Subject: Hydrogen-electric survey drone for our pipeline patrol

We run the flight section of a regional gas and power grid. Our patrol aircraft land every hour or so to change batteries. We want a fixed-wing, hydrogen-electric, long-endurance drone on wheels, and we'll build it ourselves, twelve a year.

It must carry 10 kg of cargo besides our camera ball, and stay up 4.5 hours with it at 20 m/s. We need 4 kW of continuous electrical power on a 50 V supply, which our ground equipment is built for. No single failed electrical feed may take away all the flight controls.

The camera ball is 190 mm across and plugs in upward by a round base of 70 mm. It has to see ahead and straight down. We fill at 350 bar through an ISO 17268 H35 nozzle that is 70 mm across.

Our hangar door is 6.5 m wide. For the road, each piece must fit a trailer deck of 3.5 by 2.1 m, and two people should rig the aircraft in 20 minutes. Four people lift it, so it may weigh 100 kg at most, ready to fly without cargo. We fly from wet grass and in light rain. It must take 3.8 g in the air and a landing at 2.5 m/s sink, fully loaded.

The builders are a sailplane repair shop of six people. Their oven takes 2.1 by 2.1 m, and they have no press tools or injection moulds.

Materials and bought parts should stay under 90,000 euros an aircraft, and all tooling under 60,000 euros. We'd rather pay for a few hours of handwork than for tools that twelve aircraft a year never pay back.

# The design

**Finding room for the hydrogen**

I start with the energy. I estimate a drag of 75 N with cargo at 20 m/s, and 52% from rail to thrust. That takes 75 × 20 / 0.52 = 2.9 kW, or 3.0 kW with pump, fans and avionics. For 4.5 hours I need 13.5 kWh at the rail. Two 22-litre tanks at 350 bar hold about 1.05 kg of hydrogen, which is 35 kWh of heat and about 16 kWh at the rail.

One tank of the same length and twice the volume would be about 311 mm across instead of 220, and the body 90 mm deeper. Two tanks side by side are 478 mm wide, and each feeds its own 2 kW fuel cell. A tubular fuselage round them would add drag and little lift, so I blend a wide body into the wing. A pure flying wing would have to trim out its own flaps. I put a tail on two booms instead.

The camera ball takes the nose, so the propellers go behind. They are 660 mm across and stand 400 mm from the centreline. The booms, at 820 mm and 131 mm lower, leave about 67 mm to the propellers' tips. Propellers in front would crowd the camera's view.

At full throttle on the ground each propeller asks 5.8 N m at 4,600 rpm, or 2.8 kW. The direct-drive outrunner gives 4.9 N m continuously and 6 at peak, so there is no reducer. At full throttle both motors draw 6.3 kW (2 × 63 A × 49.8 V) and the fuel cells give 4, so two batteries of 4.5 Ah cover take-off.

**A skin that four people can lift**

There are about 14 m² of skin. Solid carbon laminate 1.5 mm thick weighs 2.3 kg/m² and would bring the aircraft to about 104 kg. A sandwich of the same thickness, with 0.15 mm carbon faces on 1.2 mm of foam, weighs 0.75 kg/m². It needs female moulds, vacuum bags and the oven. The body is 2.83 m long and won't go into the oven whole, so I split it into two upper and three lower panels with joggled 20 mm laps.

Inside are flat frames and ribs of 1.5 mm carbon plate, water-jet-cut and slotted into each other. The rear spars are such plates too; the other spars and the booms are straight carbon tubes, sawn to length. The parts list carries this laminate as "phenolic laminate" and the sandwich as "fabric"; the strengths I use are those of carbon/epoxy. Curved ends, corners, cowls and ducts are printed in nylon, because moulds for so many shapes would eat the tooling money.

At 3.8 g the loaded aircraft pulls 92 × 9.81 × 3.8 = 3,430 N. I estimate 650 N m at each wing joint. The 40 × 2 mm spar has a section modulus of 2,161 mm³, so it sees 300 MPa, half of what such a tube bears. It slides 353 mm into a carry-through tube, and no hole weakens it. One M6 screw at the inner end of the front spar, where nothing bends, holds the wing on. One more holds each boom. All four come out for the road, so each needs a mechanical lock that can be checked before flight.

For the tail I take full lift at 32 m/s on 0.58 m², about 364 N. The 85 × 1 mm booms see some 43 MPa from it.

**Moving the surfaces**

Each flap and aileron has its own servo inside the skins, with a peak of 3.1 N m. A flap of 0.37 × 0.21 m, fully down at 20 m/s, needs about 1.2 N m. The need grows with the square of speed, so flaps stay up above 30 m/s. Two servos share the elevator, which needs about 1 N m. The rudders are smaller and have 2.3 N m each. For steering, the nose wheel carries up to 217 N at rest; with a grip of 0.7 and 8 mm of trail that is 1.2 N m against 2.9. All surfaces turn in plastic bushes on 4 mm rods.

**Landing on wet grass**

92 kg at 2.5 m/s carries 287 J. A plain leaf-spring leg would store that and throw the aircraft back up. I use trailing arms with bought oil-gas shocks: 160 N/mm over 45 mm takes 162 J a leg, 324 J for both, before damping. For a 3.05 m/s sink I estimate 3,320 N a wheel and size the steel axles and the 7075 arms and brackets for it. The load goes through a 12 mm plate into two ribs. Gear parts are cut from stock plate, bar, tube or angle, which needs no dies.

The nose leg telescopes on an oil-gas cartridge, with a scissor link that keeps the fork in line with the steering. Brakes are cable-pulled discs, each with a servo. Wheels, shocks, motors, tanks, fuel cells, radiator and camera ball are bought.

**Leads, hoses and ways in**

Wing leads run along the spar, and tail leads inside the booms. Each wing and boom has one plug that mates with a floating socket as the piece slides on. Two regulators feed separate 7.4 V buses, one for each side of the aircraft. Each fuel cell has its own converter to the 50 V rail. Coolant hoses run aft to a radiator with four fans, fed by a belly scoop. The fill receptacle lies behind an 80 mm hole, which leaves 4 to 5 mm round the nozzle.

The frame is slotted together and bonded, with trays and harness in it. Belly panels follow, then the gear, then the upper panels. The hydrogen and cooling units come out downward: the fuel cells on their tray, the radiator with its fans, and the tanks, which tilt 35 degrees and slide out through the power hatch. The camera ball's two screws are reached through the nose hatch.

**What the brief gets**

The model that follows has none of the changes I ask for in this text, and all of them hold up its release.

- Cargo 10 kg: it has a tray, but no lashing in the model yet. Straps through the tray's 38 mm holes must be added and load-tested with 10 kg at 3.8 g; then to be tested in flight.
- Endurance 4.5 h: 16 kWh / 3.0 kW = 5.3 h; to be tested.
- 4 kW at 50 V: met at the fuel cells, which are rated 2 kW each; just missed on the rail, since their converters lose a few per cent. Each fuel cell and its converter, now 2 kW too, must be rated 2.2 kW: 2.2 × 0.95 = 2.1 kW at a loss of 5%, which is to be measured. Weight and cooling grow with them. The rail is held at 49.8 V at most.
- One failed feed: met for either 7.4 V bus, and the autopilot has a second supply. Missed for the 50 V rail and its fuse box, on which both buses hang. Each regulator must draw from its own battery ahead of the fuse box, and the autopilot's second supply from one of them, with fuses that cut off a shorted rail before the batteries shut down; shorting the rail on the bench must show that both buses and the autopilot stay on. A jammed elevator servo would still jam the one-piece elevator. It must be split into halves with a servo each; whether one half can hold the nose against the other has to be worked out.
- Camera ball: met; it plugs into a 70.1 mm cup under the nose and tilts from 10 degrees up to straight down.
- H35 nozzle: met.
- Door 6.5 m: met, 5.5 m.
- Trailer: met; the body is the largest piece, 3.1 × 1.84 m with its probe.
- Rigging in 20 minutes: four screws; to be tested.
- Mass 100 kg: to be weighed. The specification says 78 kg, but the pieces add up to 82, and cables and glue come on top, so the sums for 92 kg loaded must be redone with the weighed mass.
- 3.8 g: met by calculation at the wing joint; to be proved by a load test.
- Sink of 2.5 m/s: to be drop-tested. The main shocks and the nose strut are both tight: I expect them to use all or nearly all of their 45 mm at about 3 m/s.
- Rain and wet grass: cowled vents, baffled inlets and drain notches; to be tested.
- Oven of 2.1 m: met; the largest panel, the fore shell, is about 1.81 × 1.84 m. Twelve a year with six people: to be tested.
- Cost: not costed. Flat water-jet-cut plates, stock tubes and printed nylon serve it. Before release, quotes must be set against the 90,000 euros for materials and bought parts, and against the 60,000 for tooling, which has to cover moulds for 37 different skins and hatches.

Three more weak spots stay open. The nose wheel carries 20% of the weight empty ((2179 − 1860) / 1615) and 24% with cargo, so the nose will be heavy to lift at take-off. Whether the elevator can do it has to be worked out; if it can't, the main wheels must move forward. Without the batteries, the loaded aircraft climbs at only about 0.5 m/s. I have to ask the flight section whether that is enough over their terrain; if not, the fuel cells and their converters must grow further. Empty, the centre of mass lies about 100 mm ahead of the neutral point by calculation. The centre must be found by weighing before the first flight, and only flight will confirm the neutral point.

design.py (build123d, millimetres) builds the pieces and their assembly, and ends with product, the parts list, where each made piece names the folder of its shop programs. Its other words: bodies: what moves as one, the first standing still; joins: how the copies of a body hold; joints: a tree, each at 0 in the pose drawn; stops: copies that meet at the end of a range; loops: pins that close a linkage; couples: gears, screws, belts and cables; cables: drawn only; order: each copy with the way it comes from, and how far; show: about six seconds of the product at work; yearly: how many are made in a year; spec: the ratings, loads, sizes and flows of such a product; drives: what moves each axis; tools: tool points with their payload; balances: it walks, flies, swims or balances. Part 1 of 6:

FILE: design.py
"""Hydrogen-electric blended wing-body drone: twin pushers, twin booms, canted fins under a high stabilizer, tricycle gear.

X runs aft, Y to the right wing, Z up from the ground. Places are given for the right side; both() adds the left one.
"""

import math
from bisect import bisect
from collections import namedtuple
from functools import cache
from itertools import pairwise

from build123d import *
from build123d.topology import SkipClean


# ---------------------------------------------------------------- sizes
SPAN = 5500
# Skins: carbon/epoxy prepreg on each side of a PVC foam core, laid up in female moulds, vacuum-bagged and oven-cured to a rigid sandwich of 0.75 kg/m2.
# Its faces (50 GPa) give 6,800 N mm of bending stiffness: the widest flat bay, 260 mm, buckles at 5 N/mm of shear, and the wing's torque in a dive puts in 0.7.
SANDWICH = "fabric"
CARBON = "phenolic laminate"
FACE, CORE = 0.15, 1.2  # one ply of 125 g/m2 each side; round screws and along laps, more plies take the core's place
SKIN = CORE + 2 * FACE
PLATE, RIB, TRAY_T = 1.5, 1.5, 2  # carbon plate: the body's frames, the ribs of wings and tail, the trays
PAST = 4  # a cut runs so far past a thin wall
WALL, THICK_WALL = 1.2, 1.6  # printed pieces and hatches
BOND = 0.1  # glue line; a glass scrim in it keeps aluminium off carbon
LIFT = 0.08  # each shell's rim stands this far off the parting plane, and off its joints
LEAD_IN, EDGE_BREAK = 0.5, 0.3  # chamfers on bores and shaft ends, and on edges that a hand meets
CUTTER_R = 4.2  # inside corners of trimmed skins
UPPER, LOWER = 1, -1
LEFT, RIGHT = -1, 1
PITCH = {2.5: 0.45, 3: 0.5, 4: 0.7, 5: 0.8, 6: 1, 8: 1.25}  # ISO metric coarse
CLEAR = {2.5: 2.9, 3: 3.4, 4: 4.5, 5: 5.5, 6: 6.6, 8: 8.4}

# Body
PARTING_Z = 635  # one flat parting plane from nose to trailing edge
ROOT_Y = 920  # the wings' transport joint
NOSE_X, DECK_END_X = 46, 2876
BODY_ROWS = [  # x, half width (aft, the leading edge runs on into the wing); crown, flank and hump width above the parting; the same below
    (NOSE_X, 0, 0, 0, 400, 0, 0, 400),
    (120, 160, 62, 78, 400, 124, 134, 400),
    (400, 335, 172, 212, 400, 189, 205, 400),
    (800, 410, 256, 304, 400, 210, 227, 420),
    (1150, 442, 285, 330, 380, 206, 211, 450),
    (1400, 537, 294, 238, 350, 192, 162, 500),
    (1650, 811, 291, 174, 326, 169, 135, 550),
    (1950, 1655, 263, 159, 287, 134, 115, 600),
    (2250, 5000, 199, 147, 245, 101, 83, 600),
    (2560, 20000, 100, 92, 220, 55, 44, 600),
    (DECK_END_X, 60000, 0, 0, 220, 0, 0, 600),
]
FLANK_FALL = {UPPER: 0.11, LOWER: 0.42}  # share of the flank's height that is lost by the wing root
HUMP_FULL = {UPPER: 2.6, LOWER: 2}
ROOT_TRAIL_X, SWEEP_FROM_X = 2780, 2000  # the trailing edge curves forward to the wing root
BODY_BAND_Y = (300, 400, 480)
PANEL_JOINTS = {UPPER: (1854,), LOWER: (1350, 2150)}  # each shell is bonded together from mouldings that the curing oven takes
LAP, JOGGLE, JOGGLE_RAMP = 20, SKIN + BOND, (2, 24)  # each panel's front edge is joggled, and lies so far under the panel ahead; the ramp behind the seam is filled with the glue
RIM_W, RIM_T = 12, 12  # a foam strip behind the seam of the upper and lower shells
HATCHES = {  # in the belly: x, length, width, screws a side, their pitch, screws at each end
    "nose": (360, 200, 200, 2, 120, 0),
    "avionics": (875, 336, 360, 3, 140, 0),
    "power": (1829, 910, 580, 7, 135, 3),
    "radiator": (2460, 332, 366, 3, 110, 3),
}
HATCH_LAP, INLET_D, INLET_PITCH = 22, 24, 40
INLETS = {"avionics": (HATCHES["avionics"][0], 3, 4), "power": (1995, 6, 7)}  # x, rows and columns of the holes where cooling air enters
BAFFLE_H, BAFFLE_LAP, BAFFLE_BAR, BAFFLE_PITCH = 28, 6, 2.5, 9  # a lid on a fence of bars keeps spray and stones out of each
VENT_COWL, VENT_COWL_AFT, VENT_COLLAR = (38, 26, 7.5), 14, 1.5  # a hood over each crown vent, open aft
POWER_OPENINGS, RADIATOR_OPENING = [(1410, 1840, 515), (1872, 2262, 470)], (2316, 2594, 324)  # from, to, width
SCOOP_X, SCOOP_W, SCOOP_H, SCOOP_CELLS = (2322, 2590), 290, 34, 3  # ram air for the radiator
EXHAUST_AT, BAY_VENT_X, BAY_VENT_D = (1720, 175), (1216, 1340, 1450, 1740), 12  # the fuel cells' outlets, and a vent at the top of each room of the tank bay
GROMMET = (8, 12, 17, 2, 1.5)  # bore, hole, flange, groove, lip
FILLER_BLANK, GEAR_BLANK, ROD_BLANK = (74, 80, 90, 3, 2), (12, 16, 21, 2, 1.2), (5, 8, 11, 2, 1.2)  # blind ones close the ways to the filler, the gear's screws and the tail's hinge rods
BALL_X, BALL_Z, BALL_D, BALL_GAP = 116, 506, 190, 3
TOP_AERIAL_X, BELLY_AERIAL_X, AERIAL_D, AERIAL_L, AERIAL_THREAD = (1182, 1282, 1382), (780, 980), 10, (135, 150), 6
RADIO_WINDOW_X, RADIO_WINDOW_W = (480, 1050), 600  # glass plies take the carbon's place in the crown over the satellite receiver, under the paint
CAMERA_X, CAMERA_Z, CAMERA_D, CAMERA_L, CAMERA_POD_L, CAMERA_LEAD_X = 92, 712, 36, 24, 90, 150
CAMERA_SLOT = (29, 70, 17)  # from, to and width: the fairing's floor is open over the lead's hole
PITOT_Z, PITOT_D, PITOT_OUT, PITOT_IN, PITOT_DROOP = 600, 12, 230, 15, 4
PITOT_LEAD_X, PITOT_BLOCK = 73, (36, 28, 8)  # width, height, and how far it reaches under the probe's axis
GRILLE_X, GRILLE_L, GRILLE_W, LOUVRES, LOUVRE_PITCH, LOUVRE_H = 2272, 276, (460, 390), 6, 40, 8
GRILLE_SCREW = (120, 175)  # from its middle
GRILLE_TURN = 48  # it lies across the printer's diagonal
VENT_X, VENT_W = (2178, 2368), 280  # the outlet under the grille

# Nacelles and propellers
MOTOR_Y, MOTOR_Z, MOTOR_X = 400, 768, 2822  # x: the motor's seat
NACELLE_ROWS = [(2160, 0, 50), (2230, 1, 52), (2310, 9, 54), (2400, 29, 56), (2580, 77, 60), (2720, 126, 63), (DECK_END_X, 184, 68)]  # x, rise over the deck, half width at half of it
NACELLE_FOOT, NACELLE_FULL = 170, 5.5  # the bell-shaped section runs out into the deck at this half width; how square its shoulders are
INTAKE_END_X, INTAKE_L, INTAKE_W, INTAKE_PITCH = 2584, (150, 176, 176, 150), 24, 30  # four slots let the motor's cooling air in
MOTOR_D, MOTOR_L, MOTOR_CIRCLE, MOTOR_PLATE_T, MOTOR_PLATE_D = 80, 74, 40, 5, 64
MOTOR_LEAD_R, MOTOR_PLATE_HOLE = 30, 14
PYLON_END_X, PYLON_Y = MOTOR_X - MOTOR_PLATE_T - BOND, 30  # two ribs rise into each nacelle and carry its motor
CLEAT, CLEAT_L, CLEAT_DROP = (15, 15), 72, 46  # a bar on the outside of each rib; its middle lies so far under the motor's axis
CLEAT_BOLT_Z, PLATE_SCREW = 16, (10.5, 29)  # from the bar's heel and middle; the motor comes out aft with its plate
PROP_D, PROP_PITCH, PROP_HUB_D, PROP_HUB_L, PROP_CIRCLE = 660, 406, 48, 22, 30
SPINNER_H, SPINNER_SEAT, PROP_PILOT = 20, 16, (10, 6)
BLADE_ROWS = [(16, 28, 16), (55, 34, 11), (100, 50, 7), (160, 57, 5), (220, 52, 4), (275, 42, 3), (312, 31, 2), (PROP_D / 2, 16, 1.2)]  # radius, chord, thickness

# Wing: y runs from the transport joint along the parting plane
DIHEDRAL, ROOT_GAP = 2.8, 1
BLEND_Y, TIP_Y = 170, 1680
WING_LEAD, WING_TRAIL = (1780, 2128), (2650, 2442)  # x at BLEND_Y and TIP_Y
WING_FOIL = {UPPER: (0.27, 0.33, 0.37, 0.39, 0.38, 0.32), LOWER: (0.2, 0.15, 0.11, 0.07, 0.05)}  # class-shape weights
HINGE_ENDS = ((2438, 175), (2358, 1657))
PANELS, PANEL_PITCH, PANEL_GAP, FREE_END_GAP, BAY_GAP = 4, 371, 0.6, 2.4, 1
WING_COVE = {UPPER: 2, LOWER: 16}  # the fixed skins end this far ahead of the hinge
WING_WEB_U = -50  # rear spar, from the hinge
TIP_ROWS = [  # out, up, cant, leading x, trailing x, share of the wing's thickness
    (0.2, 0, 0, WING_LEAD[1], WING_TRAIL[1], 1),
    (30, 4, 14, 2138, 2440, 0.92),
    (62, 17, 34, 2160, 2438, 0.8),
    (90, 42, 51, 2192, 2438, 0.68),
    (116, 84, 61, 2236, 2440, 0.58),
    (141, 134, 64, 2280, 2442, 0.52),
    (157, 166, 64, 2308, 2444, 0.5),
]
TIP_SPIGOT = 13
SPAR_X, SPAR_Z, SPAR_D, SPAR_WALL, SPAR_Y = 2200, 727, 40, 2, (560, 2575)  # in the aircraft's frame; 300 MPa at 3.8 g
STUB_X, STUB_Z, STUB_Y = 1900, 680, (730, 1290)  # front spar
SMALL_D, SMALL_WALL = 24, 0.9  # front spar and tail spars
JOINER_D, JOINER_WALL, STUB_SOCKET_WALL, STUB_PLAY, SLIP = 46, 2.9, 1.3, 0.4, 0.2  # the sockets are wound on mandrels that leave this play
SPAR_NOSE = (3, 12)  # taper and length of the spar's lead-in
WING_RIB_Y, SPAR_PLUG_L, SPAR_PLUG_THREAD_L, PLUG_TIP = 928, 30, 16, 1
WING_SCREW_Y = STUB_Y[0] + SPAR_PLUG_L / 2  # at the front spar's inner end, where it doesn't bend; the main spar has no hole
PLUG_BOND = 0.15  # glue line of a plug in a tube
CONNECTOR_AT, CONNECTOR_D, CONNECTOR_L, CONNECTOR_FLOAT, CONNECTOR_SEATS = (2052, 700), 26, 28, 1, (-5, 7)  # seats: the flanges of socket and plug
EDGE_D, EDGE_WALL, EDGE_END, EDGE_RUN_IN = 10, 0.5, 16, 40  # a tube behind each leading edge's seam; the wing's runs on so far into the root blend
SERVO_BAY, COVER_LAP, COVER_T = (64, 88), 8, 0.5  # under each servo, on both sides of its rib

# Servos and linkages, all inside the skins
SLIM_SERVO = (34, 15, 36.5, [(-20.5, 0), (20.5, 0)])  # length, width, height, screws
STANDARD_SERVO = (40, 20, 35, [(x, y) for x in (-24, 24) for y in (-5, 5)])  # standard size: 48 x 10
LUG_T, HORN_Z, HORN_T, HORN_R, WING_HORN_R = 3, 4.2, 3, 9, 13
LINK_L, LINK_W, HEAD_SEAT_D = 110, 4.5, 5.3  # DIN 974 for M2.5
LINK_V = HORN_Z + HORN_T - RIB  # from the servo's rib to the pushrod
HORN_END_L, HORN_SPIGOT = 20, 12  # each control surface's skins are notched so far for the pushrod; its driven end runs on so far between them
PANEL_EDGE, PANEL_VENT = 1.2, (34, 6)  # thickness of its trailing edge; place and diameter of the hole by which the surface breathes
ROD_D, ROD_PLAY, ROD_OUT = 4, 0.4, 1
HINGE_BUSH_D, HINGE_BUSH_L, HINGE_PLAY, BALL_PLAY = 5.5, 3, 0.03, 0.02  # the bushes are bonded in on the rod, which lines them up
FLAP_RANGE, AILERON_RANGE, TAIL_RANGE, STEER_RANGE = [0, 35], [-20, 20], [-25, 25], [-30, 30]

# Tail: z runs from the booms' axis
BOOM_Y, BOOM_D, BOOM_WALL, BOOM_RISE = 820, 85, 1, 1
BOOM_X, BOOM_CAP = (2520, 4262), 62
SOCKET_D, SOCKET_WALL, SOCKET_X, BOOM_SLOT_D = 87.5, 1.1, (1842, 2874), 87.8
HANGER_T, HANGER_W, HANGER_RING_D, SLEEVE_D, HANGER_ACCESS_D = 3, 26, 66, 12, 16  # two links hang each socket on the carry-through
BOOM_PLUG_L, BOOM_PLUG_BORE, BOOM_PLUG_WEB, BOOM_SCREW_V = 24, 64, 3, 13
BOOM_NOSE_L, BOOM_NOSE_D, BOOM_NOSE_LAND = 12, 76, 2  # the plug's taper leads the boom into its socket
STAB_Z, STAB_Y, STAB_LEAD, STAB_TRAIL = 442, 724, 4064, 4461
FIN_LEAD, FIN_TRAIL = 3738, 4200  # x on the boom's axis
FIN_CUFF_X = (3755, 4240)  # each skin ends in a cuff, bonded on a quarter of the boom, which takes the fin's bending
TAIL_FOIL = (0.18, 0.16, 0.165, 0.145, 0.16)
ELEVATOR_X, ELEVATOR_Y, ELEVATOR_TUBE_D = 4347, 640, 12
RUDDER_AT, RUDDER_SWEEP, RUDDER_L = (4162, 128), 29, 318
TAIL_COVE, TAIL_WEB_U, MITRE_GAP = 4, -30, 1.2
STAB_SPAR_X, STAB_RIBS, STAB_RIB_PITCH = 4135, 5, 214  # each rib carries a hinge
ELEVATOR_TUBE_U, ELEVATOR_RIB_V, LUG_SLOT_W, LUG_SLOT_U = 16, 7, 9, -4  # from the hinge and its lugs
ELBOW_WALL, ELBOW_R, ELBOW_LEG = 1.5, 44, 70
CORNER_LAP, CORNER_HOLES = 18, [(4190, 34), (4245, 34), (4345, 18)]  # the corner's land under each skin; x and diameter of the holes in its rib
ROD_SHORT, ROD_THREAD = 8, (2.5, 6)  # the tail's hinge rods end so far short of the corner, tapped for a puller
SADDLE_X, SADDLE_HALF_ANGLE, SADDLE_T, SADDLE_TOP = (3830, 4070), 18, 3, 125
FIN_LEAD_X, FIN_LEAD_D = 4000, 25  # the tail's leads leave the boom here

# Frames, ribs and trays of the body. A window: from, to, floor, roof; None follows the skin
GEAR_Y, GEAR_PLATE_Z, GEAR_PLATE_T, SPINE_W, OUTRIGGER_W = 640, 590, 12, 25, (44, 20)  # z: the plate's underside
MAIN_RIB_Y, GEAR_RIB_Y, ROOT_RIB_Y = 260, GEAR_Y + SPINE_W / 2 + BOND + PLATE / 2, 912
BAY, DUCT_SILL_Z, FRAME_RIM, RIB_RIM = (-244, 244), 690, 16, 12
OUTER_WINDOWS = [(276, 384, None, None), (416, 620, None, None)]
PYLON_WINDOWS = [(276, 356, None, None), (444, 638, None, None), (668, 760, None, None)]
CRADLE_WINDOWS = [(280, 384, 676, None)]
FRAMES = {  # x, windows
    "nose": (240, [(-190, 190, 658, None), (-190, 190, None, 626)]),
    "battery": (480, [(*BAY, 658, None), (62, 244, 530, 626)]),
    "nose gear": (700, [(*BAY, 676, None), (62, 244, 528, 646), (276, 400, None, None)]),
    "cargo": (1050, [(*BAY, 676, 856), (*BAY, 500, 646), (276, 420, None, None)]),
    "front cradle": (1240, CRADLE_WINDOWS),
    "waist": (1400, [(*BAY, 506, 640), *OUTER_WINDOWS]),
    "aft cradle": (1710, CRADLE_WINDOWS),
    "front spar": (PANEL_JOINTS[UPPER][0] - PLATE, [(*BAY, 586, 750), (*BAY, 770, None), (276, 384, 590, None), (416, 636, 590, None)]),
    "rear spar": (2290, [(*BAY, 582, 636), (-150, 150, DUCT_SILL_Z, None), *PYLON_WINDOWS]),
    "deck": (2600, [*PYLON_WINDOWS, (380, 420, None, 760)]),
}
FRAME_X = {name: row[0] for name, row in FRAMES.items()}
CRADLE_PANEL_Y, CRADLE_PANEL_Z, CRADLE_SPLIT_Z = 470, 656, 730
LIMBER = (20, 8)  # notches that let water run to the belly's holes
SPAR_CAP, SPAR_CAP_Y, SPAR_CAP_Z = (20, 2), 760, 572  # a strip that ties the front spar frame across its slots
AFT_WINDOWS = [(2306, 2584, None, None), (2616, 2760, None, None)]
BODY_RIBS = {  # y, from x and to x, windows
    "main": (MAIN_RIB_Y, (440, DECK_END_X), [(496, 684, 530, None), (716, 1034, 678, None), (716, 1034, None, 644), (1066, 1222, 514, None), (1258, 1384, 514, None), (1416, 1692, 536, None), (1728, 1834, 536, None), (1870, 2160, 584, None), (2330, 2490, None, 630), AFT_WINDOWS[1]]),
    "nacelle": (MOTOR_Y, (1200, 2310), [(1256, 1384, None, None), (1416, 1694, None, None), (1726, 1834, None, None), (1870, 2160, 614, None)]),
    "inner pylon": (MOTOR_Y - PYLON_Y, (2272, PYLON_END_X), AFT_WINDOWS[:1]),
    "outer pylon": (MOTOR_Y + PYLON_Y, (2272, PYLON_END_X), AFT_WINDOWS[:1]),
    "gear": (GEAR_RIB_Y, (1556, DECK_END_X), [(1556, 1834, None, None), (1930, 2010, 620, None), (2080, 2160, 620, None), *AFT_WINDOWS]),
    "root": (ROOT_RIB_Y, (1700, DECK_END_X), [(1730, 1834, None, None), (1930, 2024, None, None), (2080, 2160, None, None), AFT_WINDOWS[0]]),
}
PYLON_HOLES = [(2655, 690, 70), (2745, 706, 70)]  # x, z, diameter
TRAYS = {  # front frame, aft frame, underside
    "nose": ("battery", "nose gear", 512),
    "avionics": ("nose gear", "cargo", 660),
    "cargo": ("cargo", "waist", 496),
    "power": ("waist", "front spar", 508),
    "drive": ("front spar", "rear spar", 565),
    "radiator": ("rear spar", "deck", 643),
}
POWER_TRAY_T = 3
TRAY_TOP = {name: row[2] + (POWER_TRAY_T if name == "power" else TRAY_T) for name, row in TRAYS.items()}
BONDED_TRAYS = [name for name in TRAYS if name != "power"]
POWER_TRAY, TRAY_BLOCK, TRAY_SCREW = (422, 510), (40, 22, 8), (150, 247)  # it drops out through its hatch with both fuel cells
HAND_HOLES = {"avionics": [(985, 10, 96, 200)], "drive": [(2120, y, 170, 84) for y in (-88, 88)]}  # x, y, length, width: the units come out through them
LEG_DECK_Z, LEG_DECK_W, LEG_DECK_TENON_Y = 460, 170, 60
TENON, PERFORATION_D, PERFORATION_PITCH = 40, 38, 52
GIMBAL_TRAY_Z, GIMBAL_TRAY_X, GIMBAL_TRAY_W = 641, 64, (130, 280)
KEEL_X, KEEL_Y, KEEL_DEPTH, KEEL_TENON_Z, KEEL_SLOT = (80, 410), 45, (28, 62), 555, (22, 10)  # two keels carry the gimbal and the nose leg
CUP_D, CUP_L, CUP_FLOOR, CUP_HOLE, CUP_PLAY, CUP_SCREW_Z = 76, 35, 7, 40, 0.1, (-15, -29)  # the gimbal plugs into a cup; its screws are reached from the nose hatch
GIMBAL_BASE_D = 70

# Power plant and avionics
TANK_D, TANK_X, TANK_Y, TANK_Z, TANK_DOME, VALVE_L = 220, (1104, 1832), 129, 764, 90, 46  # two side by side; with a wall of 6 each holds 22 L
CROWN_LEAD_Z = 850  # leads run through the frames between them
CRADLE_W, CRADLE_T, CRADLE_CHEEK, CRADLE_EAR, TONGUE_L, TONGUE_ANGLE, TONGUE_DOME = 30, 4, (9, 3), (128, 14), 48, 50, 86
LINER_T, LINER_ROOM = 5, 3.5  # sponge rubber, free and fitted: it takes up the winding's tolerance and 1 mm of swell
CRADLE_R = TANK_D / 2 + LINER_ROOM
STRAP_Y, STRAP_FOOT_Y, STRAP_W, STRAP_T, STRAP_LUG_T = 121, 128, 25, 1.5, 5  # the lugs are screwed down flat on the cradle
TANK_PIVOT, TANK_SWING = (1205, 0, 664), 35  # each tank tilts so far, and slides out through the power hatch
VALVE_X, VALVE_W, PORT_Z = TANK_X[0] - VALVE_L / 2, 104, 42
RELIEF_D, RELIEF_WALL, RELIEF_L, RELIEF_THREAD_L, RELIEF_PITCH = 8, 1.5, 120, 10, 1  # M8 x 1
FILLER_AT, FILLER_D, FILLER_L = (1104, -175), 25, 48  # ISO 17268 H35, with room for a nozzle 70 mm across
BATTERY, BATTERY_AT = (140, 75, 56), (610, 205)
RADIATOR, FAN, FAN_H, FAN_SCREWS, RADIATOR_X = (244, 280, 45), 120, 38, 105, 2466  # 120 mm fans
RADIATOR_FLANGE, RADIATOR_SCREW, HEADER, HEADER_Z, BARB_Y, BARB_Z, BARB_L = (316, 2), (100, 150), (24, 60), 780, (-100, 100, 130), 615, 20
FAN_LEAD_AT, LEAD_HOLE = (2312, 162), 12
THERMOSTAT, BYPASS_Y, BYPASS_BARB_L = (40, 22), 8, 12  # its housing stands on the pump, with a bypass outlet for each fuel cell
DUCT_T, DUCT_X, DUCT_W, DUCT_Z = 1.6, 2170, 312, (792, DUCT_SILL_Z + BOND)
DUCT_LIP = (14, 276, 12)  # length, width, height: rain from the grille runs over it into the drip tray
DRIP_TRAY, SPOUT_AT, SPOUT_D, SPOUT_L = (50, 300, 14), (2332, 66), 12, 30  # its two spouts drain into the scoop
UNITS = {  # length, width, height; tray; places; thread; screws from its middle
    "fuel cell": ((400, 230, 135), "power", [(1625, -122), (1625, 122)], 5, [(x, y) for x in (-170, 170) for y in (-90, 90)]),
    "motor controller": ((130, 64, 32), "drive", [(2190, -180), (2190, 180)], 3, [(-55, -22), (55, 22)]),
    "contactor": ((64, 54, 56), "drive", [(2120, 0)], 3, [(-24, -18), (24, 18)]),
    "fuse box": ((130, 90, 36), "drive", [(1960, 0)], 3, [(-55, -35), (55, 35)]),
    "buck-boost converter": ((130, 64, 54), "drive", [(1945, -95), (1945, 95)], 3, [(-55, -22), (55, 22)]),
    "converter": ((120, 60, 32), "drive", [(1950, -180)], 3, [(-40, -20), (40, 20)]),
    "fuse block": ((76, 56, 30), "drive", [(2068, -180)], 3, [(-27, -18), (27, 18)]),
    "pump": ((80, 60, 56), "drive", [(1950, 180)], 3, [(-30, -20), (30, 20)]),
    "autopilot": ((94, 44, 31), "avionics", [(880, 0)], 3, [(-15.25, -15.25), (15.25, 15.25)]),
    "standby converter": ((70, 44, 21), "avionics", [(870, 76)], 3, [(-25, -12), (25, 12)]),
    "receiver": ((60, 60, 18), "avionics", [(760, 0)], 3, [(-20, -20), (20, 20)]),
    "radio": ((90, 60, 20), "avionics", [(985, 170)], 3, [(-35, -20), (35, 20)]),
    "transponder": ((70, 50, 20), "avionics", [(870, 170)], 3, [(-25, -15), (25, 15)]),
    "regulator": ((84, 56, 26), "avionics", [(765, -170), (765, 170)], 3, [(-27, -12), (27, 12)]),
}
BOARD, BOARD_T, BOARD_R, BOARD_AT, BOARD_SCREWS, STANDOFF_L = (150, 76), 1.6, 3, (925, -160), (140, 66), 12
OUTLETS, OUTLET_PITCH, OUTLET_Y, SUPPLY_PLUG_X = 8, 14, 29, 66  # two rows of servo outlets; each end of the board feeds one side of the aircraft
LEAK_SENSOR, LEAK_SENSOR_AT = (44, 30, 20), {"cargo": (0, 885), "waist": (0, 896)}  # in the crown, over the valves and over the fuel cells
ARMING_AT, ARMING_D, MASTER_AT = (1100, 120), 20, (660, 130)  # the master switch is on the left, the charging socket on the right

# Main gear
TYRE_D, TYRE_W, HUB_D, HUB_W, WHEEL_Y = 230, 75, 130, 64, 736
TREAD_Z, TREAD_R = (-21, -7, 7, 21), 1.5  # grooves round the main tyres
RIM_FLANGE, FLANGE_WALL, BEARING_PRESS = 8, 3, 0.01  # a flange holds each bead; the bearing seats' interference
VALVE_AT, VALVE_D, HUB_CAP_L, HUB_CAP_BARB = (38, 12), 7.7, 12, 0.4  # radius and z of the tube's valve, which lies under the hub cap
PIVOT_X, ARM_L, ARM_TRAIL, ARM_RANGE = 2105, 314, 13.6, [-2, 36]  # the shock absorber's whole stroke
PIVOT_Z = TYRE_D / 2 + ARM_L * math.cos(math.radians(ARM_TRAIL))
ARM_T, ARM_R, ARM_EYE, ARM_EYE_R = 40, (23, 17), (58, 40), 12
FORK_W, FORK_END, ARM_BEVEL = 21.6, 80, 2.5
LINE_CLIP_X, LINE_CLIP_Y, LINE_CLIP_Z, LINE_CLIP_W, LINE_D = (45, 125), 9, 4.5, 14, 5  # two clips hold the brake line on the arm
BRACKET_T, BRACKET_R, BRACKET_BAR, PRONG_W, PRONG_PITCH = 19.4, 20, 15, 20, 155  # ground to thickness from 20 mm plate
POST_X, POST_W, SHOCK_TOP_Z, SHOCK_D = 2255, 24, 503, 40
BRACKET_SCREW_X = PIVOT_X - PRONG_PITCH, PIVOT_X, POST_X
BRACKET_THREAD_L, BRACKET_WEB, GEAR_SLOT_PLAY = 16, 2, 2
SHOCK_SHAFT_Z, SHOCK_BORE_Z = (18, 78), (58, 122)  # from the lower eye, for a stroke of 45
PIN_D, PIN_PLAY, PIN_TIP, PIN_HEAD, CLIP = 12, 0.04, 0.8, (18, 2.5), (10, 20, 1.2)  # DIN 6799 10: groove, outside, thickness
PIVOT_D, PIVOT_HEAD, PIVOT_CLIP = 15, (22, 2.5), (12, 23, 1.3)  # the pin that the leg swings on, and its DIN 6799 12
PIVOT_BUSH, STEERING_BUSH = (PIVOT_D, 17, 9, 23, 1), (25, 28, 16.5, 35, 1.5)  # bore, outside, length, flange, its thickness
MAIN_BEARING, NOSE_BEARING = (15, 32, 9, 20.4), (8, 22, 7, 12.5)  # 6002 and 608: bore, outside, width, inner ring
AXLE_COLLAR_D, AXLE_TIP, AXLE_PLAY, AXLE_THREAD_L, SPACER_WALL = 20, 0.8, 0.02, 14, 1.9
AXLE_ROOT_D, AXLE_ROOT_R = 17, 0.4  # the end that sits in the arm, and the radius at its shoulder
AXLE_WASHER, ARM_WASHER = (6.4, 18, 1.6), (6.6, 22, 2)  # ISO 7093 and ISO 7094, M6: bore, outside, thickness
DISC_D, DISC_T, DISC_BORE, DISC_CIRCLE, DISC_Z = 100, 2, 34, 46, 36  # z from the arm's middle
CALIPER_SCREW, BRAKE_LEVER = (62, 10), (80, 26, 26)
BRAKE_SERVO_AT, BRAKE_LINE_AT, BRAKE_BAY_AT = (2050, 690), (2059, 668), [(2030, 560), (2040, 740)]
FERRULE_D, CABLE_STOP_W = 5.2, 16

# Nose gear
LEG_X, NOSE_TRAIL, NOSE_TYRE_D, NOSE_TYRE_W, NOSE_HUB_D, NOSE_HUB_W = 556, 8, 130, 44, 64, 40
NOSE_RIM_FLANGE = 5
HOUSING_D, HOUSING_WALL, HOUSING_Z, HOUSING_SEAT_L = 32, 2.5, 313, 16
FLANGE_D, FLANGE_T, FLANGE_NECK, FLANGE_CIRCLE = 96, 6, (40, 26), 52
STEERER_D, STEERER_BORE, RUN = 25, 21, 0.05
CAP_D, CAP_WEB = 34, 4
PISTON_D, PISTON_TOP, STROKE = 20, 470, 45
PISTON_BUSH, PISTON_BUSH_Z, WIPER_L, CROWN_THREAD_L = (22, 20), 448, 3, 11  # outside and length; the upper bush's seat
COLLAR_H, COLLAR_WALL, LUG_W, LUG_X, CROWN, CROWN_Z = 20, 5.5, 10, 34, (32, 52), 141
TORQUE_LINK_L, TORQUE_LINK_W, TORQUE_LINK_T, SHOULDER_BORE = 98, 14, 9.8, 6.05
FORK_T, FORK_SCREW_X = 5, 8
CARTRIDGE_D, CARTRIDGE_L, CARTRIDGE_ROD_D, CARTRIDGE_EYE_L, CARTRIDGE_PIN = 15, 80, 8, 14, (4, 18)  # the strut's gas spring and damper, inside the piston
STEERING_BAY_AT = (LEG_X, 130)  # under the steering servo, and its like on the left
BRACE_Z, BRACE_TOP, BRACE_W, BRACE_T = 382, (681, 414), 14, 5
ANGLE, ANGLE_T, ANGLE_Z, ANGLE_SCREW_Z = 30, 3, (403, 505), (455, 490)

# ---------------------------------------------------------------- helpers
BASE = (Align.CENTER, Align.CENTER, Align.MIN)
TOP = (Align.CENTER, Align.CENTER, Align.MAX)
CORNER = (Align.MIN, Align.MIN)


def steps(a, b, count):
    return [a + (b - a) * k / count for k in range(count + 1)]


def band(a, b, count):
    """Steps that close up toward both ends."""
    return [a + (b - a) * (1 - math.cos(t)) / 2 for t in steps(0, math.pi, count)]


def mix(pair, share):
    return pair[0] + (pair[1] - pair[0]) * share


def root(square):
    return math.copysign(math.sqrt(abs(square)), square)


def crossing(function, outside, inside):
    """Where the function turns positive on the way from outside to inside."""
    for _ in range(32):
        middle = (outside + inside) / 2
        outside, inside = (outside, middle) if function(middle) > 0 else (middle, inside)
    return inside


def curve(xs, ys):
    """The natural cubic spline through the points."""
    run = [b - a for a, b in zip(xs, xs[1:])]
    rate = [(b - a) / h for a, b, h in zip(ys, ys[1:], run)]
    bend = [0.0] * len(xs)
    for _ in range(60):
        for k in range(1, len(xs) - 1):
            bend[k] = (6 * (rate[k] - rate[k - 1]) - run[k - 1] * bend[k - 1] - run[k] * bend[k + 1]) / (2 * (run[k - 1] + run[k]))

    def value(x):
        k = min(max(bisect(xs, x) - 1, 0), len(run) - 1)
        t, h = x - xs[k], run[k]
        return ys[k] + t * (rate[k] - h * (2 * bend[k] + bend[k + 1]) / 6 + t * (bend[k] / 2 + t * (bend[k + 1] - bend[k]) / (6 * h)))

    return value


def frame(origin, z_dir, x_dir=None):
    return Plane(origin=origin, x_dir=x_dir, z_dir=z_dir).location


def both(place, flat=False):
    """The left and the right place of a piece that is mirrored in its own XZ plane (flat: in its XY plane)."""
    plane = Plane(place)
    origin, x, z = (Vector(v.X, -v.Y, v.Z) for v in (plane.origin, plane.x_dir, plane.z_dir))
    return [frame(origin, -z if flat else z, x), place]


def pairs(places, flat=False):
    """All left places, then all right ones."""
    return [both(place, flat)[side] for side in (0, 1) for place in places]


def handed(part, hand):
    return part if hand > 0 else mirror(part, Plane.XZ)


def point(place, x=0, y=0, z=0):
    return (place * Pos(x, y, z)).position


def spline(points):
    return Edge.make_spline([Vector(p) for p in points], parameters=list(range(len(points))))


def closed(a, b):
    """Two edges that run the same way, joined at their ends."""
    return Wire([a, Edge.make_line(a @ 1, b @ 1), b, Edge.make_line(b @ 0, a @ 0)])


def tube(d, wall, length):
    with BuildPart() as part:
        with BuildSketch():
            Circle(d / 2)
            Circle(d / 2 - wall, mode=Mode.SUBTRACT)
        extrude(amount=length)
    return part.part


def turned(profile):
    """A solid of revolution about Z from (radius, z) points."""
    with BuildPart() as part:
        with BuildSketch(Plane.XZ):
            Polygon(*profile, align=None)
        revolve(axis=Axis.Z)
    return part.part


# ---------------------------------------------------------------- the skins' surfaces
# A surface is given by the square of its height over the parting plane, which stays smooth round the leading edge.
ROW_AT = [math.sqrt(row[0] - NOSE_X) for row in BODY_ROWS]
WIDTH_CURVE = curve(ROW_AT, [row[1] / (row[1] + 1000) for row in BODY_ROWS])
HEIGHT_CURVES = {side: [curve(ROW_AT, [row[k] for row in BODY_ROWS]) for k in columns] for side, columns in ((UPPER, (2, 3, 4)), (LOWER, (5, 6, 7)))}

NACELLE_RISE, NACELLE_WIDTH = (curve([row[0] for row in NACELLE_ROWS], [row[k] for row in NACELLE_ROWS]) for k in (1, 2))


def nacelle_rise(x, y):
    """The nacelles swell out of the deck, and are moulded with it."""
    aside = abs(abs(y) - MOTOR_Y)
    if x < NACELLE_ROWS[0][0] or aside > NACELLE_FOOT:
        return 0
    return NACELLE_RISE(x) * (1 - (aside / NACELLE_FOOT) ** 2) ** 2 / (1 + (aside / NACELLE_WIDTH(x)) ** NACELLE_FULL)


def half_width(x):
    share = min(WIDTH_CURVE(math.sqrt(max(x - NOSE_X, 1e-6))), 0.995)
    return 1000 * share / (1 - share)


def bare_body(x, y, side, rise=0):
    if x < NOSE_X:
        return -1
    x += (DECK_END_X - ROOT_TRAIL_X) * (y / ROOT_Y) ** 4 * (max(x - SWEEP_FROM_X, 0) / (ROOT_TRAIL_X - SWEEP_FROM_X)) ** 2
    crown, flank, hump = (c(math.sqrt(x - NOSE_X)) for c in HEIGHT_CURVES[side])
    flank *= 1 - FLANK_FALL[side] * (y / ROOT_Y) ** 2
    height = flank + (crown - flank) * math.exp(-abs(y / hump) ** HUMP_FULL[side]) + rise
    return (1 - (y / half_width(x)) ** 2) * height * abs(height)


def body_skin(x, y, side):
    return bare_body(x, y, side, nacelle_rise(x, y) * (side == UPPER))


def foil(weights, share, chord):
    n = len(weights) - 1
    height = chord * (1 - share) * sum(w * math.comb(n, k) * share**k * (1 - share) ** (n - k) for k, w in enumerate(weights))
    return share * height * abs(height)


ROOT_LEAD_X = crossing(lambda x: half_width(x) - ROOT_Y, NOSE_X, SWEEP_FROM_X)


def wing_skin(x, y, side):
    blend = max(1 - y / BLEND_Y, 0) ** 2
    out, at_root = (y - BLEND_Y) / (TIP_Y - BLEND_Y), -BLEND_Y / (TIP_Y - BLEND_Y)
    lead, trail = (mix(edge, out) + blend * (joint - mix(edge, at_root)) for edge, joint in ((WING_LEAD, ROOT_LEAD_X), (WING_TRAIL, ROOT_TRAIL_X)))
    share = min(max((x - lead) / (trail - lead), -0.1), 1.2)
    own = foil(WING_FOIL[side], share, mix(WING_TRAIL, out) - mix(WING_LEAD, out))
    return mix((own, body_skin(mix((ROOT_LEAD_X, ROOT_TRAIL_X), share), ROOT_Y, side)), blend) if blend else own


CANT = math.atan2(BOOM_Y - STAB_Y, STAB_Z)
FIN_L = STAB_Z / math.cos(CANT)


def fin_skin(x, y, side):
    lead, trail = mix((FIN_LEAD, STAB_LEAD), y / FIN_L), mix((FIN_TRAIL, STAB_TRAIL), y / FIN_L)
    return foil(TAIL_FOIL, min(max((x - lead) / (trail - lead), -0.1), 1.2), trail - lead)


def stab_skin(x, y, side):
    return fin_skin(x, FIN_L, side)


CHORDS = {bare_body: (0, 2000, 3000), wing_skin: (1600, 2250, 2900), fin_skin: (3600, 4150, 4600), stab_skin: (3600, 4150, 4600)}  # an x ahead of, in and behind each


def square(skin, x, y, side, depth=0):
    """The same for the surface that lies depth under the skin."""
    here = skin(x, y, side)
    if not depth:
        return here
    tilt = ((skin(x + 0.05, y, side) - skin(x - 0.05, y, side)) ** 2 + (skin(x, y + 0.05, side) - skin(x, y - 0.05, side)) ** 2) * 25
    if tilt < abs(here):
        z = root(here) - depth * math.sqrt(1 + tilt / abs(here))
        return z * abs(z)
    radius = math.sqrt(max(here + tilt, 0)) - depth
    return radius * abs(radius) - tilt


def height(skin, x, y, side, depth=0):
    return root(square(skin, x, y, side, depth))


def chord_ends(skin, y, side, depth=0):
    ahead, inside, behind = CHORDS[skin]
    return [crossing(lambda x: square(skin, x, y, side, depth), end, inside) for end in (ahead, behind)]


def half_section(skin, y, side, depth=0, past=0):
    """The spline across the chord at y, from the leading edge to the trailing edge or past it."""
    lead, trail = chord_ends(skin, y, side, depth)
    count = 36 if skin is bare_body else 18
    xs = [mix((lead, trail + past), t * t * (1.6 - 0.6 * t)) for t in steps(0, 1, count)]
    return spline([(x, y, height(skin, x, y, side, depth) if 0 < k < count or (k and past) else 0) for k, x in enumerate(xs)])


def lofted(bands):
    """One solid through closed sections, lofted band by band so that it keeps to them."""
    return Solid(Shell([Face(bands[0][0]), *(face for band in bands for face in Shell.make_loft(band).faces()), Face(bands[-1][-1])]))


def shell(skin, bands, side, depths=(0, SKIN)):
    """A skin of even wall, hollow side down."""
    return lofted([[closed(*(half_section(skin, y, side, depth) for depth in depths)) for y in band] for band in bands])


def core(skin, bands, side, depth, skirt=15):
    """All that lies under the surface at that depth, down to below the parting plane."""
    tops = [[half_section(skin, y, side, depth) for y in band] for band in bands]
    return lofted([[closed(top, Edge.make_line(*((p.X, p.Y, -skirt) for p in (top @ 0, top @ 1)))) for top in band] for band in tops])


def on_skin(skin, x, y, side, depth=0):
    """A place on the surface, z outward and x aft, in the frame of the parting plane."""
    z = lambda dx, dy: side * (height(skin, x + dx, y + dy, side, depth) + LIFT)
    aft, across = Vector(1, 0, z(0.5, 0) - z(-0.5, 0)), Vector(0, 1, z(0, 0.5) - z(0, -0.5))
    return frame((x, y, z(0, 0)), aft.cross(across) * side, aft)


def body_bands(half=ROOT_Y):
    """The y of the body's sections, spaced along its outline."""
    run = lambda x: x + 2 * half_width(x)
    marks = [run(crossing(lambda x: half_width(x) - y, NOSE_X, SWEEP_FROM_X)) for y in (0, *BODY_BAND_Y, half)]
    right = [[round(half_width(crossing(lambda x: run(x) - s, NOSE_X, SWEEP_FROM_X)), 1) for s in band(a, b, 8)] for a, b in zip(marks, marks[1:])]
    right[0][0] = 0
    return [[-y for y in ys[::-1]] for ys in right[::-1]] + right


def room(skin, plane, s, way, thick, depth):
    """How far a plate in that plane reaches at s, along its own Y (way: 1 or -1), before it meets the skin."""
    lean = plane.y_dir.Z
    side, reach = way if lean > 0 else -way, []
    for off in {-thick / 2, thick / 2}:
        t = 0
        for _ in range(1 if abs(lean) == 1 else 4):
            p = plane.origin + plane.x_dir * s + plane.y_dir * t + plane.z_dir * off
            t += (side * (height(skin, p.X, p.Y, side, depth) + LIFT) - p.Z) / lean
        reach.append(way * t)
    return way * min(reach)


def between(skin, plane, ends, thick, depth, floor, roof, least, inner, sunk=0):
    """The lower and upper edge of the room between the skins, and its ends: those given, or where it is lower than least."""
    low = lambda s: room(skin, plane, s, -1, thick, depth) if floor is None else floor
    high = lambda s: room(skin, plane, s, 1, thick, depth + sunk) if roof is None else roof
    spare = lambda s: high(s) - low(s) - least
    return low, high, [end if spare(end) > 0 else crossing(spare, end, max(steps(*ends, 8), key=spare) if inner is None else inner) for end in ends]


def outline(skin, plane, ends, thick=0, floor=None, least=14, inner=None, bond=BOND, sunk=0):
    """The face of a plate that fills the skins in that plane; a fillet of glue fills the wedge on its square edge. sunk: its top lies under a lap."""
    low, high, (a, b) = between(skin, plane, ends, thick, SKIN + bond, floor, None, least, inner, sunk)
    across_nacelles = skin is body_skin and plane.origin.X > NACELLE_ROWS[0][0]
    places = band(a, b, 12 + round((b - a) / (8 if across_nacelles else 40)))
    return Face(closed(spline([(s, low(s)) for s in places]) if floor is None else Edge.make_line((a, floor), (b, floor)), spline([(s, high(s)) for s in places])))


def window(skin, plane, ends, rim, floor=None, roof=None, least=30):
    """A lightening hole that leaves a rim along the skins."""
    low, high, (a, b) = between(skin, plane, ends, 0, rim, floor, roof, least, None)
    corners = []
    for edge, ends in ((low, (a, b)), (high, (b, a))):
        points = [Vector(s, edge(s)) for s in (ends[0], mix(ends, 0.22), mix(ends, 0.78), ends[1])]
        bent = abs(edge(a) + edge(b) - 2 * edge((a + b) / 2)) > 6
        corners += [(points[0], least / 3), *((p, (b - a) / 7) for p in points[1:3] if bent), (points[3], least / 3)]
    return rounded(corners)


def rounded(corners):
    """A polygon of (point, how far its corner is cut back by an arc)."""
    arcs = []
    for (before, _), (p, cut), (after, _) in zip(corners[-1:] + corners, corners, corners[1:] + corners):
        cut = min(cut, 0.48 * (p - before).length, 0.48 * (p - after).length)
        arcs.append(Edge.make_tangent_arc(p + (before - p).normalized() * cut, p - before, p + (after - p).normalized() * cut))
    return Face(Wire([edge for a, b in zip(arcs, arcs[1:] + arcs) for edge in (a, Edge.make_line(a @ 1, b @ 0))]))


WING_BANDS = [band(-20, BLEND_Y, 8), band(BLEND_Y, TIP_Y, 3)]
FIN_BANDS = [band(20, FIN_L + 30, 2)]
STAB_BANDS = list(pairwise(steps(-STAB_Y - 30, STAB_Y + 30, 9)))

BODY = Pos(0, 0, PARTING_Z)
WING = Pos(0, ROOT_Y, PARTING_Z) * Rot(DIHEDRAL, 0, 0)
TAIL = Pos(ROOT_TRAIL_X, 0, PARTING_Z) * Rot(0, -BOOM_RISE, 0) * Pos(-ROOT_TRAIL_X, 0, 0)
BOOM = TAIL * frame((0, BOOM_Y, 0), (1, 0, 0), (0, 0, 1))
FIN = TAIL * Pos(0, BOOM_Y, 0) * Rot(90 + math.degrees(CANT), 0, 0)  # its upper side looks inboard
STAB = TAIL * Pos(0, 0, STAB_Z)
TAIL_PLANES, OUTSIDE, MITRE_Y = {stab_skin: STAB, fin_skin: FIN}, {stab_skin: UPPER, fin_skin: LOWER}, {stab_skin: STAB_Y, fin_skin: FIN_L}
SHELL_AT = {UPPER: Pos(0, 0, LIFT), LOWER: Rot(180, 0, 0) * Pos(0, 0, LIFT)}


def at(places, piece):
    return [place * piece for place in places]


def prism(face, reach=400):
    """The face drawn out along Z, both ways."""
    return Solid.extrude(Pos(0, 0, -reach) * face, (0, 0, 2 * reach))


def pierce(place, origin, way):
    """Where a line meets the XY plane of a place, in that place's coordinates."""
    plane = Plane(place)
    p, q = plane.to_local_coords(Vector(origin)), plane.to_local_coords(Vector(origin) + Vector(way))
    p -= (q - p) * (p.Z / (q.Z - p.Z))
    return p.X, p.Y


def tap_drill(d):
    return round((d - PITCH[d]) * 20 + 0.01) / 20


def tapped(d, depth):
    """A blind tapped hole down from z = 0, with its tapping drill's point."""
    r, floor = tap_drill(d) / 2, -depth - 2 * PITCH[d]
    return turned([(0, 0), (d / 2, 0), (d / 2, -depth), (r, -depth), (r, floor), (0, floor - r * math.tan(math.radians(31)))])


def bore_edges(part, d):
    return [edge for edge in part.edges().filter_by(GeomType.CIRCLE) if abs(edge.radius - d / 2) < 0.001 and edge.is_closed]


def ring_of(diameter, count=4, start=45):
    return [(diameter / 2 * math.cos(a), diameter / 2 * math.sin(a)) for a in (math.radians(start + 360 * k / count) for k in range(count))]


def hinge_frame(origin, way):
    """Z along a hinge, X aft and level."""
    return frame(origin, way, Vector(abs(way[1]), -way[0] * math.copysign(1, way[1]), 0))


HINGE_POINTS = [Vector(x, y, (height(wing_skin, x, y, UPPER) - height(wing_skin, x, y, LOWER)) / 2) for x, y in HINGE_ENDS]
WING_HINGE = hinge_frame(HINGE_POINTS[0], tuple(HINGE_POINTS[1] - HINGE_POINTS[0]))
RUDDER_HINGE = hinge_frame((*RUDDER_AT, 0), (math.sin(math.radians(RUDDER_SWEEP)), math.cos(math.radians(RUDDER_SWEEP)), 0))
ELEVATOR_HINGE = hinge_frame((ELEVATOR_X, ELEVATOR_Y, 0), (0, -1, 0))
PANEL_HINGES = [WING_HINGE * Pos(0, 0, k * PANEL_PITCH) for k in range(PANELS)]
WING_HINGE_L = PANELS * PANEL_PITCH - RIB


# ---------------------------------------------------------------- body shells, in the frame of their rim, hollow side down
def belly(x, y, depth=0):
    """A place on the belly in the aircraft's frame, z outward."""
    return BODY * on_skin(body_skin, x, y, LOWER, depth)


def back(x, y, depth=0):
    return BODY * on_skin(body_skin, x, y, UPPER, depth)


def in_shell(side, places):
    return [(BODY * SHELL_AT[side]).inverse() * place for place in places]


def upright(x, y, side):
    return frame(point(belly(x, y) if side == LOWER else back(x, y)), (0, 0, side), (1, 0, 0))


BOOM_SCREW = BOOM * Pos(0, 0, BOOM_X[0] + BOOM_SCREW_V) * Rot(0, -90, 0) * Pos(0, 0, SOCKET_D / 2)


def hatch_screws(name):
    x, length, width, count, pitch, at_ends = HATCHES[name]
    row = lambda count: [(k - (count - 1) / 2) * pitch for k in range(count)]
    sides = [(x + along, hand * (width - HATCH_LAP) / 2) for hand in (LEFT, RIGHT) for along in row(count)]
    return sides + [(x + end * (length - HATCH_LAP) / 2, y) for end in (-1, 1) for y in row(at_ends)]


def hole_grid(x, rows, columns):
    return [belly(x + p.position.X, p.position.Y) for p in GridLocations(INLET_PITCH, INLET_PITCH, rows, columns)]


GRILLE_SCREWS = [(GRILLE_X + i * GRILLE_SCREW[0], j * GRILLE_SCREW[1]) for i in (-1, 1) for j in (-1, 1)]
COVERS = {f"{name.capitalize()} hatch": (LOWER, hatch_screws(name)) for name in HATCHES}
COVERS["Grille"] = UPPER, GRILLE_SCREWS
CoverScrew = namedtuple("CoverScrew", "cover panel place")  # panel: the side, and the count from the nose
COVER_SCREWS = [CoverScrew(cover, (side, bisect(PANEL_JOINTS[side], x)), BODY * on_skin(body_skin, x, y, side)) for cover, (side, spots) in COVERS.items() for x, y in spots]


def screw_holes(where):
    """In a cover, or in the panel under it."""
    return CLEAR[3], [screw.place for screw in COVER_SCREWS if where in (screw.cover, screw.panel)]

GROMMETS, MASTERS = [*both(belly(*BRAKE_LINE_AT)), *both(back(VALVE_X, TANK_Y))], both(belly(*MASTER_AT))
PITOT = frame((crossing(lambda x: height(body_skin, x, 0, LOWER) + PITOT_Z - PARTING_Z, NOSE_X, BALL_X), 0, PITOT_Z), (-1, 0, 0), (0, 0, 1)) * Rot(0, -PITOT_DROOP, 0)
FORE_SHELL_HOLES = [(AERIAL_THREAD + 0.5, [back(x, 0) for x in TOP_AERIAL_X]), (8, [back(CAMERA_LEAD_X, 0)]), (GROMMET[1], GROMMETS[2:]), (BAY_VENT_D, [back(x, 0) for x in BAY_VENT_X])]  # diameter, places
GEAR_PORTS = pairs([back(x, GEAR_Y) for x in BRACKET_SCREW_X])
DECK_HOLES = [screw_holes((UPPER, 1)), (GEAR_BLANK[1], GEAR_PORTS)]
FRONT_BELLY_HOLES = [(HOUSING_D + 3, [upright(LEG_X, 0, LOWER)]), screw_holes((LOWER, 0)), (ARMING_D + 0.5, [belly(*ARMING_AT), *MASTERS]), (FILLER_BLANK[1], [belly(*FILLER_AT)]), (PITOT_D + 2 * BOND, [PITOT])]
CENTRE_BELLY_HOLES = [(GROMMET[1], GROMMETS[:2]), screw_holes((LOWER, 1)), (14, both(upright(STUB_X, WING_SCREW_Y, LOWER)))]
AFT_BELLY_HOLES = [screw_holes((LOWER, 2))]
HATCH_HOLES = {
    "nose": [screw_holes("Nose hatch")],
    "avionics": [screw_holes("Avionics hatch"), (AERIAL_THREAD + 0.5, [belly(x, 0) for x in BELLY_AERIAL_X]), (INLET_D, hole_grid(*INLETS["avionics"]))],
    "power": [screw_holes("Power hatch"), (INLET_D, hole_grid(*INLETS["power"]) + both(belly(*EXHAUST_AT)))],
    "radiator": [screw_holes("Radiator hatch")],
}
BOOM_SLOTS, BOOM_SLOT_L = both(BOOM * Pos(0, 0, DECK_END_X)), DECK_END_X - FRAME_X["rear spar"]  # the sockets come out of the skins here


@cache
def body_shell(side, depths=(0, SKIN)):
    """Behind its first joint, the upper one gives way to the deck."""
    return shell(bare_body, body_bands(), side, depths)


DECK_BAND_Y = (0, MOTOR_Y - NACELLE_FOOT, MOTOR_Y - 80, MOTOR_Y, MOTOR_Y + 80, MOTOR_Y + NACELLE_FOOT, ROOT_Y)
DECK_BANDS = [band(a, b, 8) for a, b in pairwise([-y for y in DECK_BAND_Y[:0:-1]] + list(DECK_BAND_Y))]


def deck_section(y, depth, past):
    """From ahead of the deck's seam to so far past the nacelles' open ends."""
    return spline([(x, y, height(body_skin, x, y, UPPER, depth)) for x in steps(PANEL_JOINTS[UPPER][0] - 3 * LAP, DECK_END_X + past, 24)])


@cache
def deck_shell(depths=(0, SKIN)):
    return lofted([[closed(*(deck_section(y, depth, LAP) for depth in depths)) for y in ys] for ys in DECK_BANDS])


def cut_to_panel(shape, side, k, extra):
    """The part of a shell that is its panel k, counted from the nose, reaching so far past its joints."""
    for n, x in enumerate(PANEL_JOINTS[side]):
        if n in (k - 1, k):
            shape = split(shape, Plane.YZ.offset(x + (extra if n == k else -extra)), Keep.BOTTOM if n == k else Keep.TOP)
    return shape


def joggled(shape, sunk, x, lap):
    """The shape behind the seam at x ramps down to the sunk one, which runs on ahead of it as a tongue."""
    tip, foot, head = (Plane.YZ.offset(x + aft) for aft in (-lap, *JOGGLE_RAMP))
    tongue, panel = split(split(sunk, tip, Keep.TOP), foot, Keep.BOTTOM), split(shape, head, Keep.TOP)
    ends = [piece.faces().filter_by(Axis.X).sort_by(Axis.X)[k] for piece, k in ((tongue, -1), (panel, 0))]
    ramp = Shell.make_loft([end.outer_wire() for end in ends], ruled=True)
    return Solid(Shell([face for piece in (tongue, ramp, panel) for face in piece.faces() if face not in ends]))


def panel_blank(side, k):
    layer = deck_shell if (side, k) == (UPPER, 1) else lambda *depths: body_shell(side, *depths)
    blank = cut_to_panel(layer(), side, k, -LIFT)
    if layer is deck_shell:
        blank = split(split(blank, Plane.YZ.offset(DECK_END_X - 1), Keep.BOTTOM), Plane.XY)
    return joggled(blank, layer((JOGGLE, JOGGLE + SKIN)), PANEL_JOINTS[side][k - 1], LAP) if k else blank


def body_panel(side, k, holes=(), openings=()):
    blank = panel_blank(side, k)
    cuts = [place * Pos(0, 0, -15) * Solid.make_cylinder(d / 2, 30) for d, places in holes for place in in_shell(side, places)]
    if k == len(PANEL_JOINTS[side]):
        cuts += at(in_shell(side, BOOM_SLOTS), Pos(0, 0, -BOOM_SLOT_L) * Rot(0, 0, 180 * (side == LOWER)) * Solid.make_cylinder(BOOM_SLOT_D / 2, BOOM_SLOT_L))
    with SkipClean(), BuildPart() as part:
        add(blank, clean=False)
        for cut in (*cuts, *map(prism, openings)):
            add(cut, clean=False, mode=Mode.SUBTRACT)
    return part.part


def make_fore_shell():
    return body_panel(UPPER, 0, FORE_SHELL_HOLES)


def opening(front, aft, y, width, radius):
    face = Face.make_rect(aft - front, width)
    return Pos((front + aft) / 2, y) * face.fillet_2d(radius, face.vertices())


def vent():
    return opening(*VENT_X, 0, VENT_W, COVER_LAP)


def intake_slots():
    return [opening(INTAKE_END_X - length, INTAKE_END_X, hand * MOTOR_Y + (k - (len(INTAKE_L) - 1) / 2) * INTAKE_PITCH, INTAKE_W, CUTTER_R) for hand in (LEFT, RIGHT) for k, length in enumerate(INTAKE_L)]


def make_aft_deck():
    """With both nacelles."""
    return body_panel(UPPER, 1, DECK_HOLES, [vent(), *intake_slots()])


def ball_opening():
    """Where the chin meets the sensor ball, seen from below."""
    reach, points = BALL_D / 2 + BALL_GAP, []
    for a in steps(0, 2 * math.pi, 24)[:-1]:
        spot = lambda r: (BALL_X + r * math.cos(a), r * math.sin(a))
        rise = lambda r: max(PARTING_Z - height(body_skin, *spot(r), LOWER) - BALL_Z, 0)
        points.append(Vector(*spot(crossing(lambda r: reach - math.hypot(r, rise(r)), reach, 0))))
    return Face(Wire([Edge.make_spline(points, periodic=True)]))


def front_belly_openings():
    with BuildSketch() as sketch:
        add(ball_opening())
        for x, length, width, *_ in (HATCHES["nose"], HATCHES["avionics"]):
            with Locations((x, 0)):
                RectangleRounded(length - 2 * HATCH_LAP, width - 2 * HATCH_LAP, HATCH_LAP)
        with Locations([(STEERING_BAY_AT[0], hand * STEERING_BAY_AT[1]) for hand in (LEFT, RIGHT)]):
            add(servo_bay())
        with Locations((FRAME_X["nose gear"] - PLATE / 2 - ANGLE / 2, -ANGLE / 2)):
            RectangleRounded(ANGLE + 5, ANGLE + 5, CUTTER_R)
    return sketch.sketch.faces()


def make_front_belly():
    return body_panel(LOWER, 0, FRONT_BELLY_HOLES, front_belly_openings())


def servo_bay():
    return opening(-SERVO_BAY[0] / 2, SERVO_BAY[0] / 2, 0, SERVO_BAY[1], COVER_LAP)


BRACKET_X = PIVOT_X - PRONG_PITCH - POST_W / 2, POST_X + POST_W / 2
BELLY_BAYS = [Pos(*p) for p in (STEERING_BAY_AT, *BRAKE_BAY_AT)]


def gear_slots():
    """The gear brackets lie in these, flush with the belly."""
    return [opening(BRACKET_X[0] - GEAR_SLOT_PLAY, BRACKET_X[1] + GEAR_SLOT_PLAY, hand * GEAR_Y, BRACKET_T + 2 * GEAR_SLOT_PLAY, CUTTER_R) for hand in (LEFT, RIGHT)]


def hatch_opening(front, aft, width):
    return opening(front, aft, 0, width, CUTTER_R)


def belly_openings(k):
    """Those of the centre belly (1) or the aft belly (2)."""
    brake_bays = [Pos(x, hand * y) * servo_bay() for hand in (LEFT, RIGHT) for x, y in BRAKE_BAY_AT]
    return [hatch_opening(*sizes) for sizes in POWER_OPENINGS[k - 1 :]] + gear_slots() + (brake_bays if k == 1 else [hatch_opening(*RADIATOR_OPENING)])


def make_centre_belly():
    return body_panel(LOWER, 1, CENTRE_BELLY_HOLES, belly_openings(1))


def make_aft_belly():
    return body_panel(LOWER, 2, AFT_BELLY_HOLES, belly_openings(2))


def patch(side, xs, half, depths):
    """A layer on the body's skin between two x."""
    section = lambda y, depth: spline([(x, y, height(body_skin, x, y, side, depth)) for x in steps(*xs, 10)])
    return lofted([[closed(*(section(y, depth) for depth in depths)) for y in band(a, b, 6)] for a, b in ((-half, 0), (0, half))])


def scoop_section(wall):
    """In the XZ plane: the scoop's outside, or with a wall its passage."""
    (front, aft), skin = SCOOP_X, lambda x: height(body_skin, x, 0, LOWER, -BOND - WALL)
    return Face(Wire.make_polygon([(front, 0, 0), (aft - wall, 0, 0), (aft - wall, 0, skin(aft) + 2 * DUCT_T - wall), (front, 0, skin(front) + SCOOP_H - wall)]))


def make_hatch(name):
    x, length, width, *_ = HATCHES[name]
    cell = (SCOOP_W - DUCT_T) / SCOOP_CELLS
    with BuildPart() as part:
        if name == "radiator":
            extrude(scoop_section(0), SCOOP_W / 2, both=True)
            add(core(bare_body, [band(-width / 2, width / 2, 6)], LOWER, -BOND - WALL / 2), mode=Mode.SUBTRACT)
        add(patch(LOWER, (x - length / 2, x + length / 2), width / 2, (-BOND - WALL, -BOND)))
        for k in range(SCOOP_CELLS * (name == "radiator")):
            extrude(Pos(0, (k - (SCOOP_CELLS - 1) / 2) * cell) * scoop_section(DUCT_T), (cell - DUCT_T) / 2, both=True, mode=Mode.SUBTRACT)
        for d, places in HATCH_HOLES[name]:
            with Locations(in_shell(LOWER, places)):
                Cylinder(d / 2, 30, mode=Mode.SUBTRACT)
    return part.part


def make_baffle(name):
    """Its foot is bonded inside the hatch; what it stops drips back out through the holes."""
    x, *counts = INLETS[name]
    length, width = ((count - 1) * INLET_PITCH + INLET_D + 2 * BAFFLE_LAP for count in counts)
    layer = lambda depths: patch(LOWER, (x - length / 2, x + length / 2), width / 2, depths)
    xs, ys = (steps(BAFFLE_BAR - size / 2, size / 2 - BAFFLE_BAR, round(size / BAFFLE_PITCH)) for size in (length, width))
    with BuildPart() as part:
        with BuildSketch():
            with Locations([(x + u, y) for u in xs for y in ys if u in (xs[0], xs[-1]) or y in (ys[0], ys[-1])]):
                Rectangle(BAFFLE_BAR, BAFFLE_BAR)
        extrude(amount=PARTING_Z)
        add(layer((WALL / 2, BAFFLE_H + WALL / 2)), mode=Mode.INTERSECT)
        add(layer((BAFFLE_H, BAFFLE_H + WALL)))
        add(layer((0, WALL)) - Pos(x, 0) * Box(length - 2 * BAFFLE_LAP, width - 2 * BAFFLE_LAP, 2 * PARTING_Z, mode=Mode.PRIVATE))
    return part.part


def make_vent_cowl():
    """About its hole, X aft. A collar turns the water that runs along the skin."""
    length, width, high = VENT_COWL
    with BuildPart() as part:
        for wall, mode in ((0, Mode.ADD), (WALL, Mode.SUBTRACT)):
            with BuildSketch(Plane.XZ):
                with Locations((VENT_COWL_AFT, 0)):
                    Ellipse(length - 3 * wall, high - wall)
                with Locations((VENT_COWL_AFT, wall)):
                    Rectangle(length, high, align=(Align.MAX, Align.MIN), mode=Mode.INTERSECT)
            extrude(amount=width / 2 - wall, both=True, mode=mode)
        Cylinder(BAY_VENT_D / 2 + WALL, WALL + VENT_COLLAR, align=BASE)
        Cylinder(BAY_VENT_D / 2, WALL + VENT_COLLAR, align=BASE, mode=Mode.SUBTRACT)
    return part.part


GRILLE_TILT = Rot(GRILLE_TURN, 0, 0) * Rot(0, -math.degrees(math.atan2(height(body_skin, GRILLE_X - 50, 0, UPPER) - height(body_skin, GRILLE_X + 50, 0, UPPER), 100)), 0) * Pos(-GRILLE_X, 0, 0)
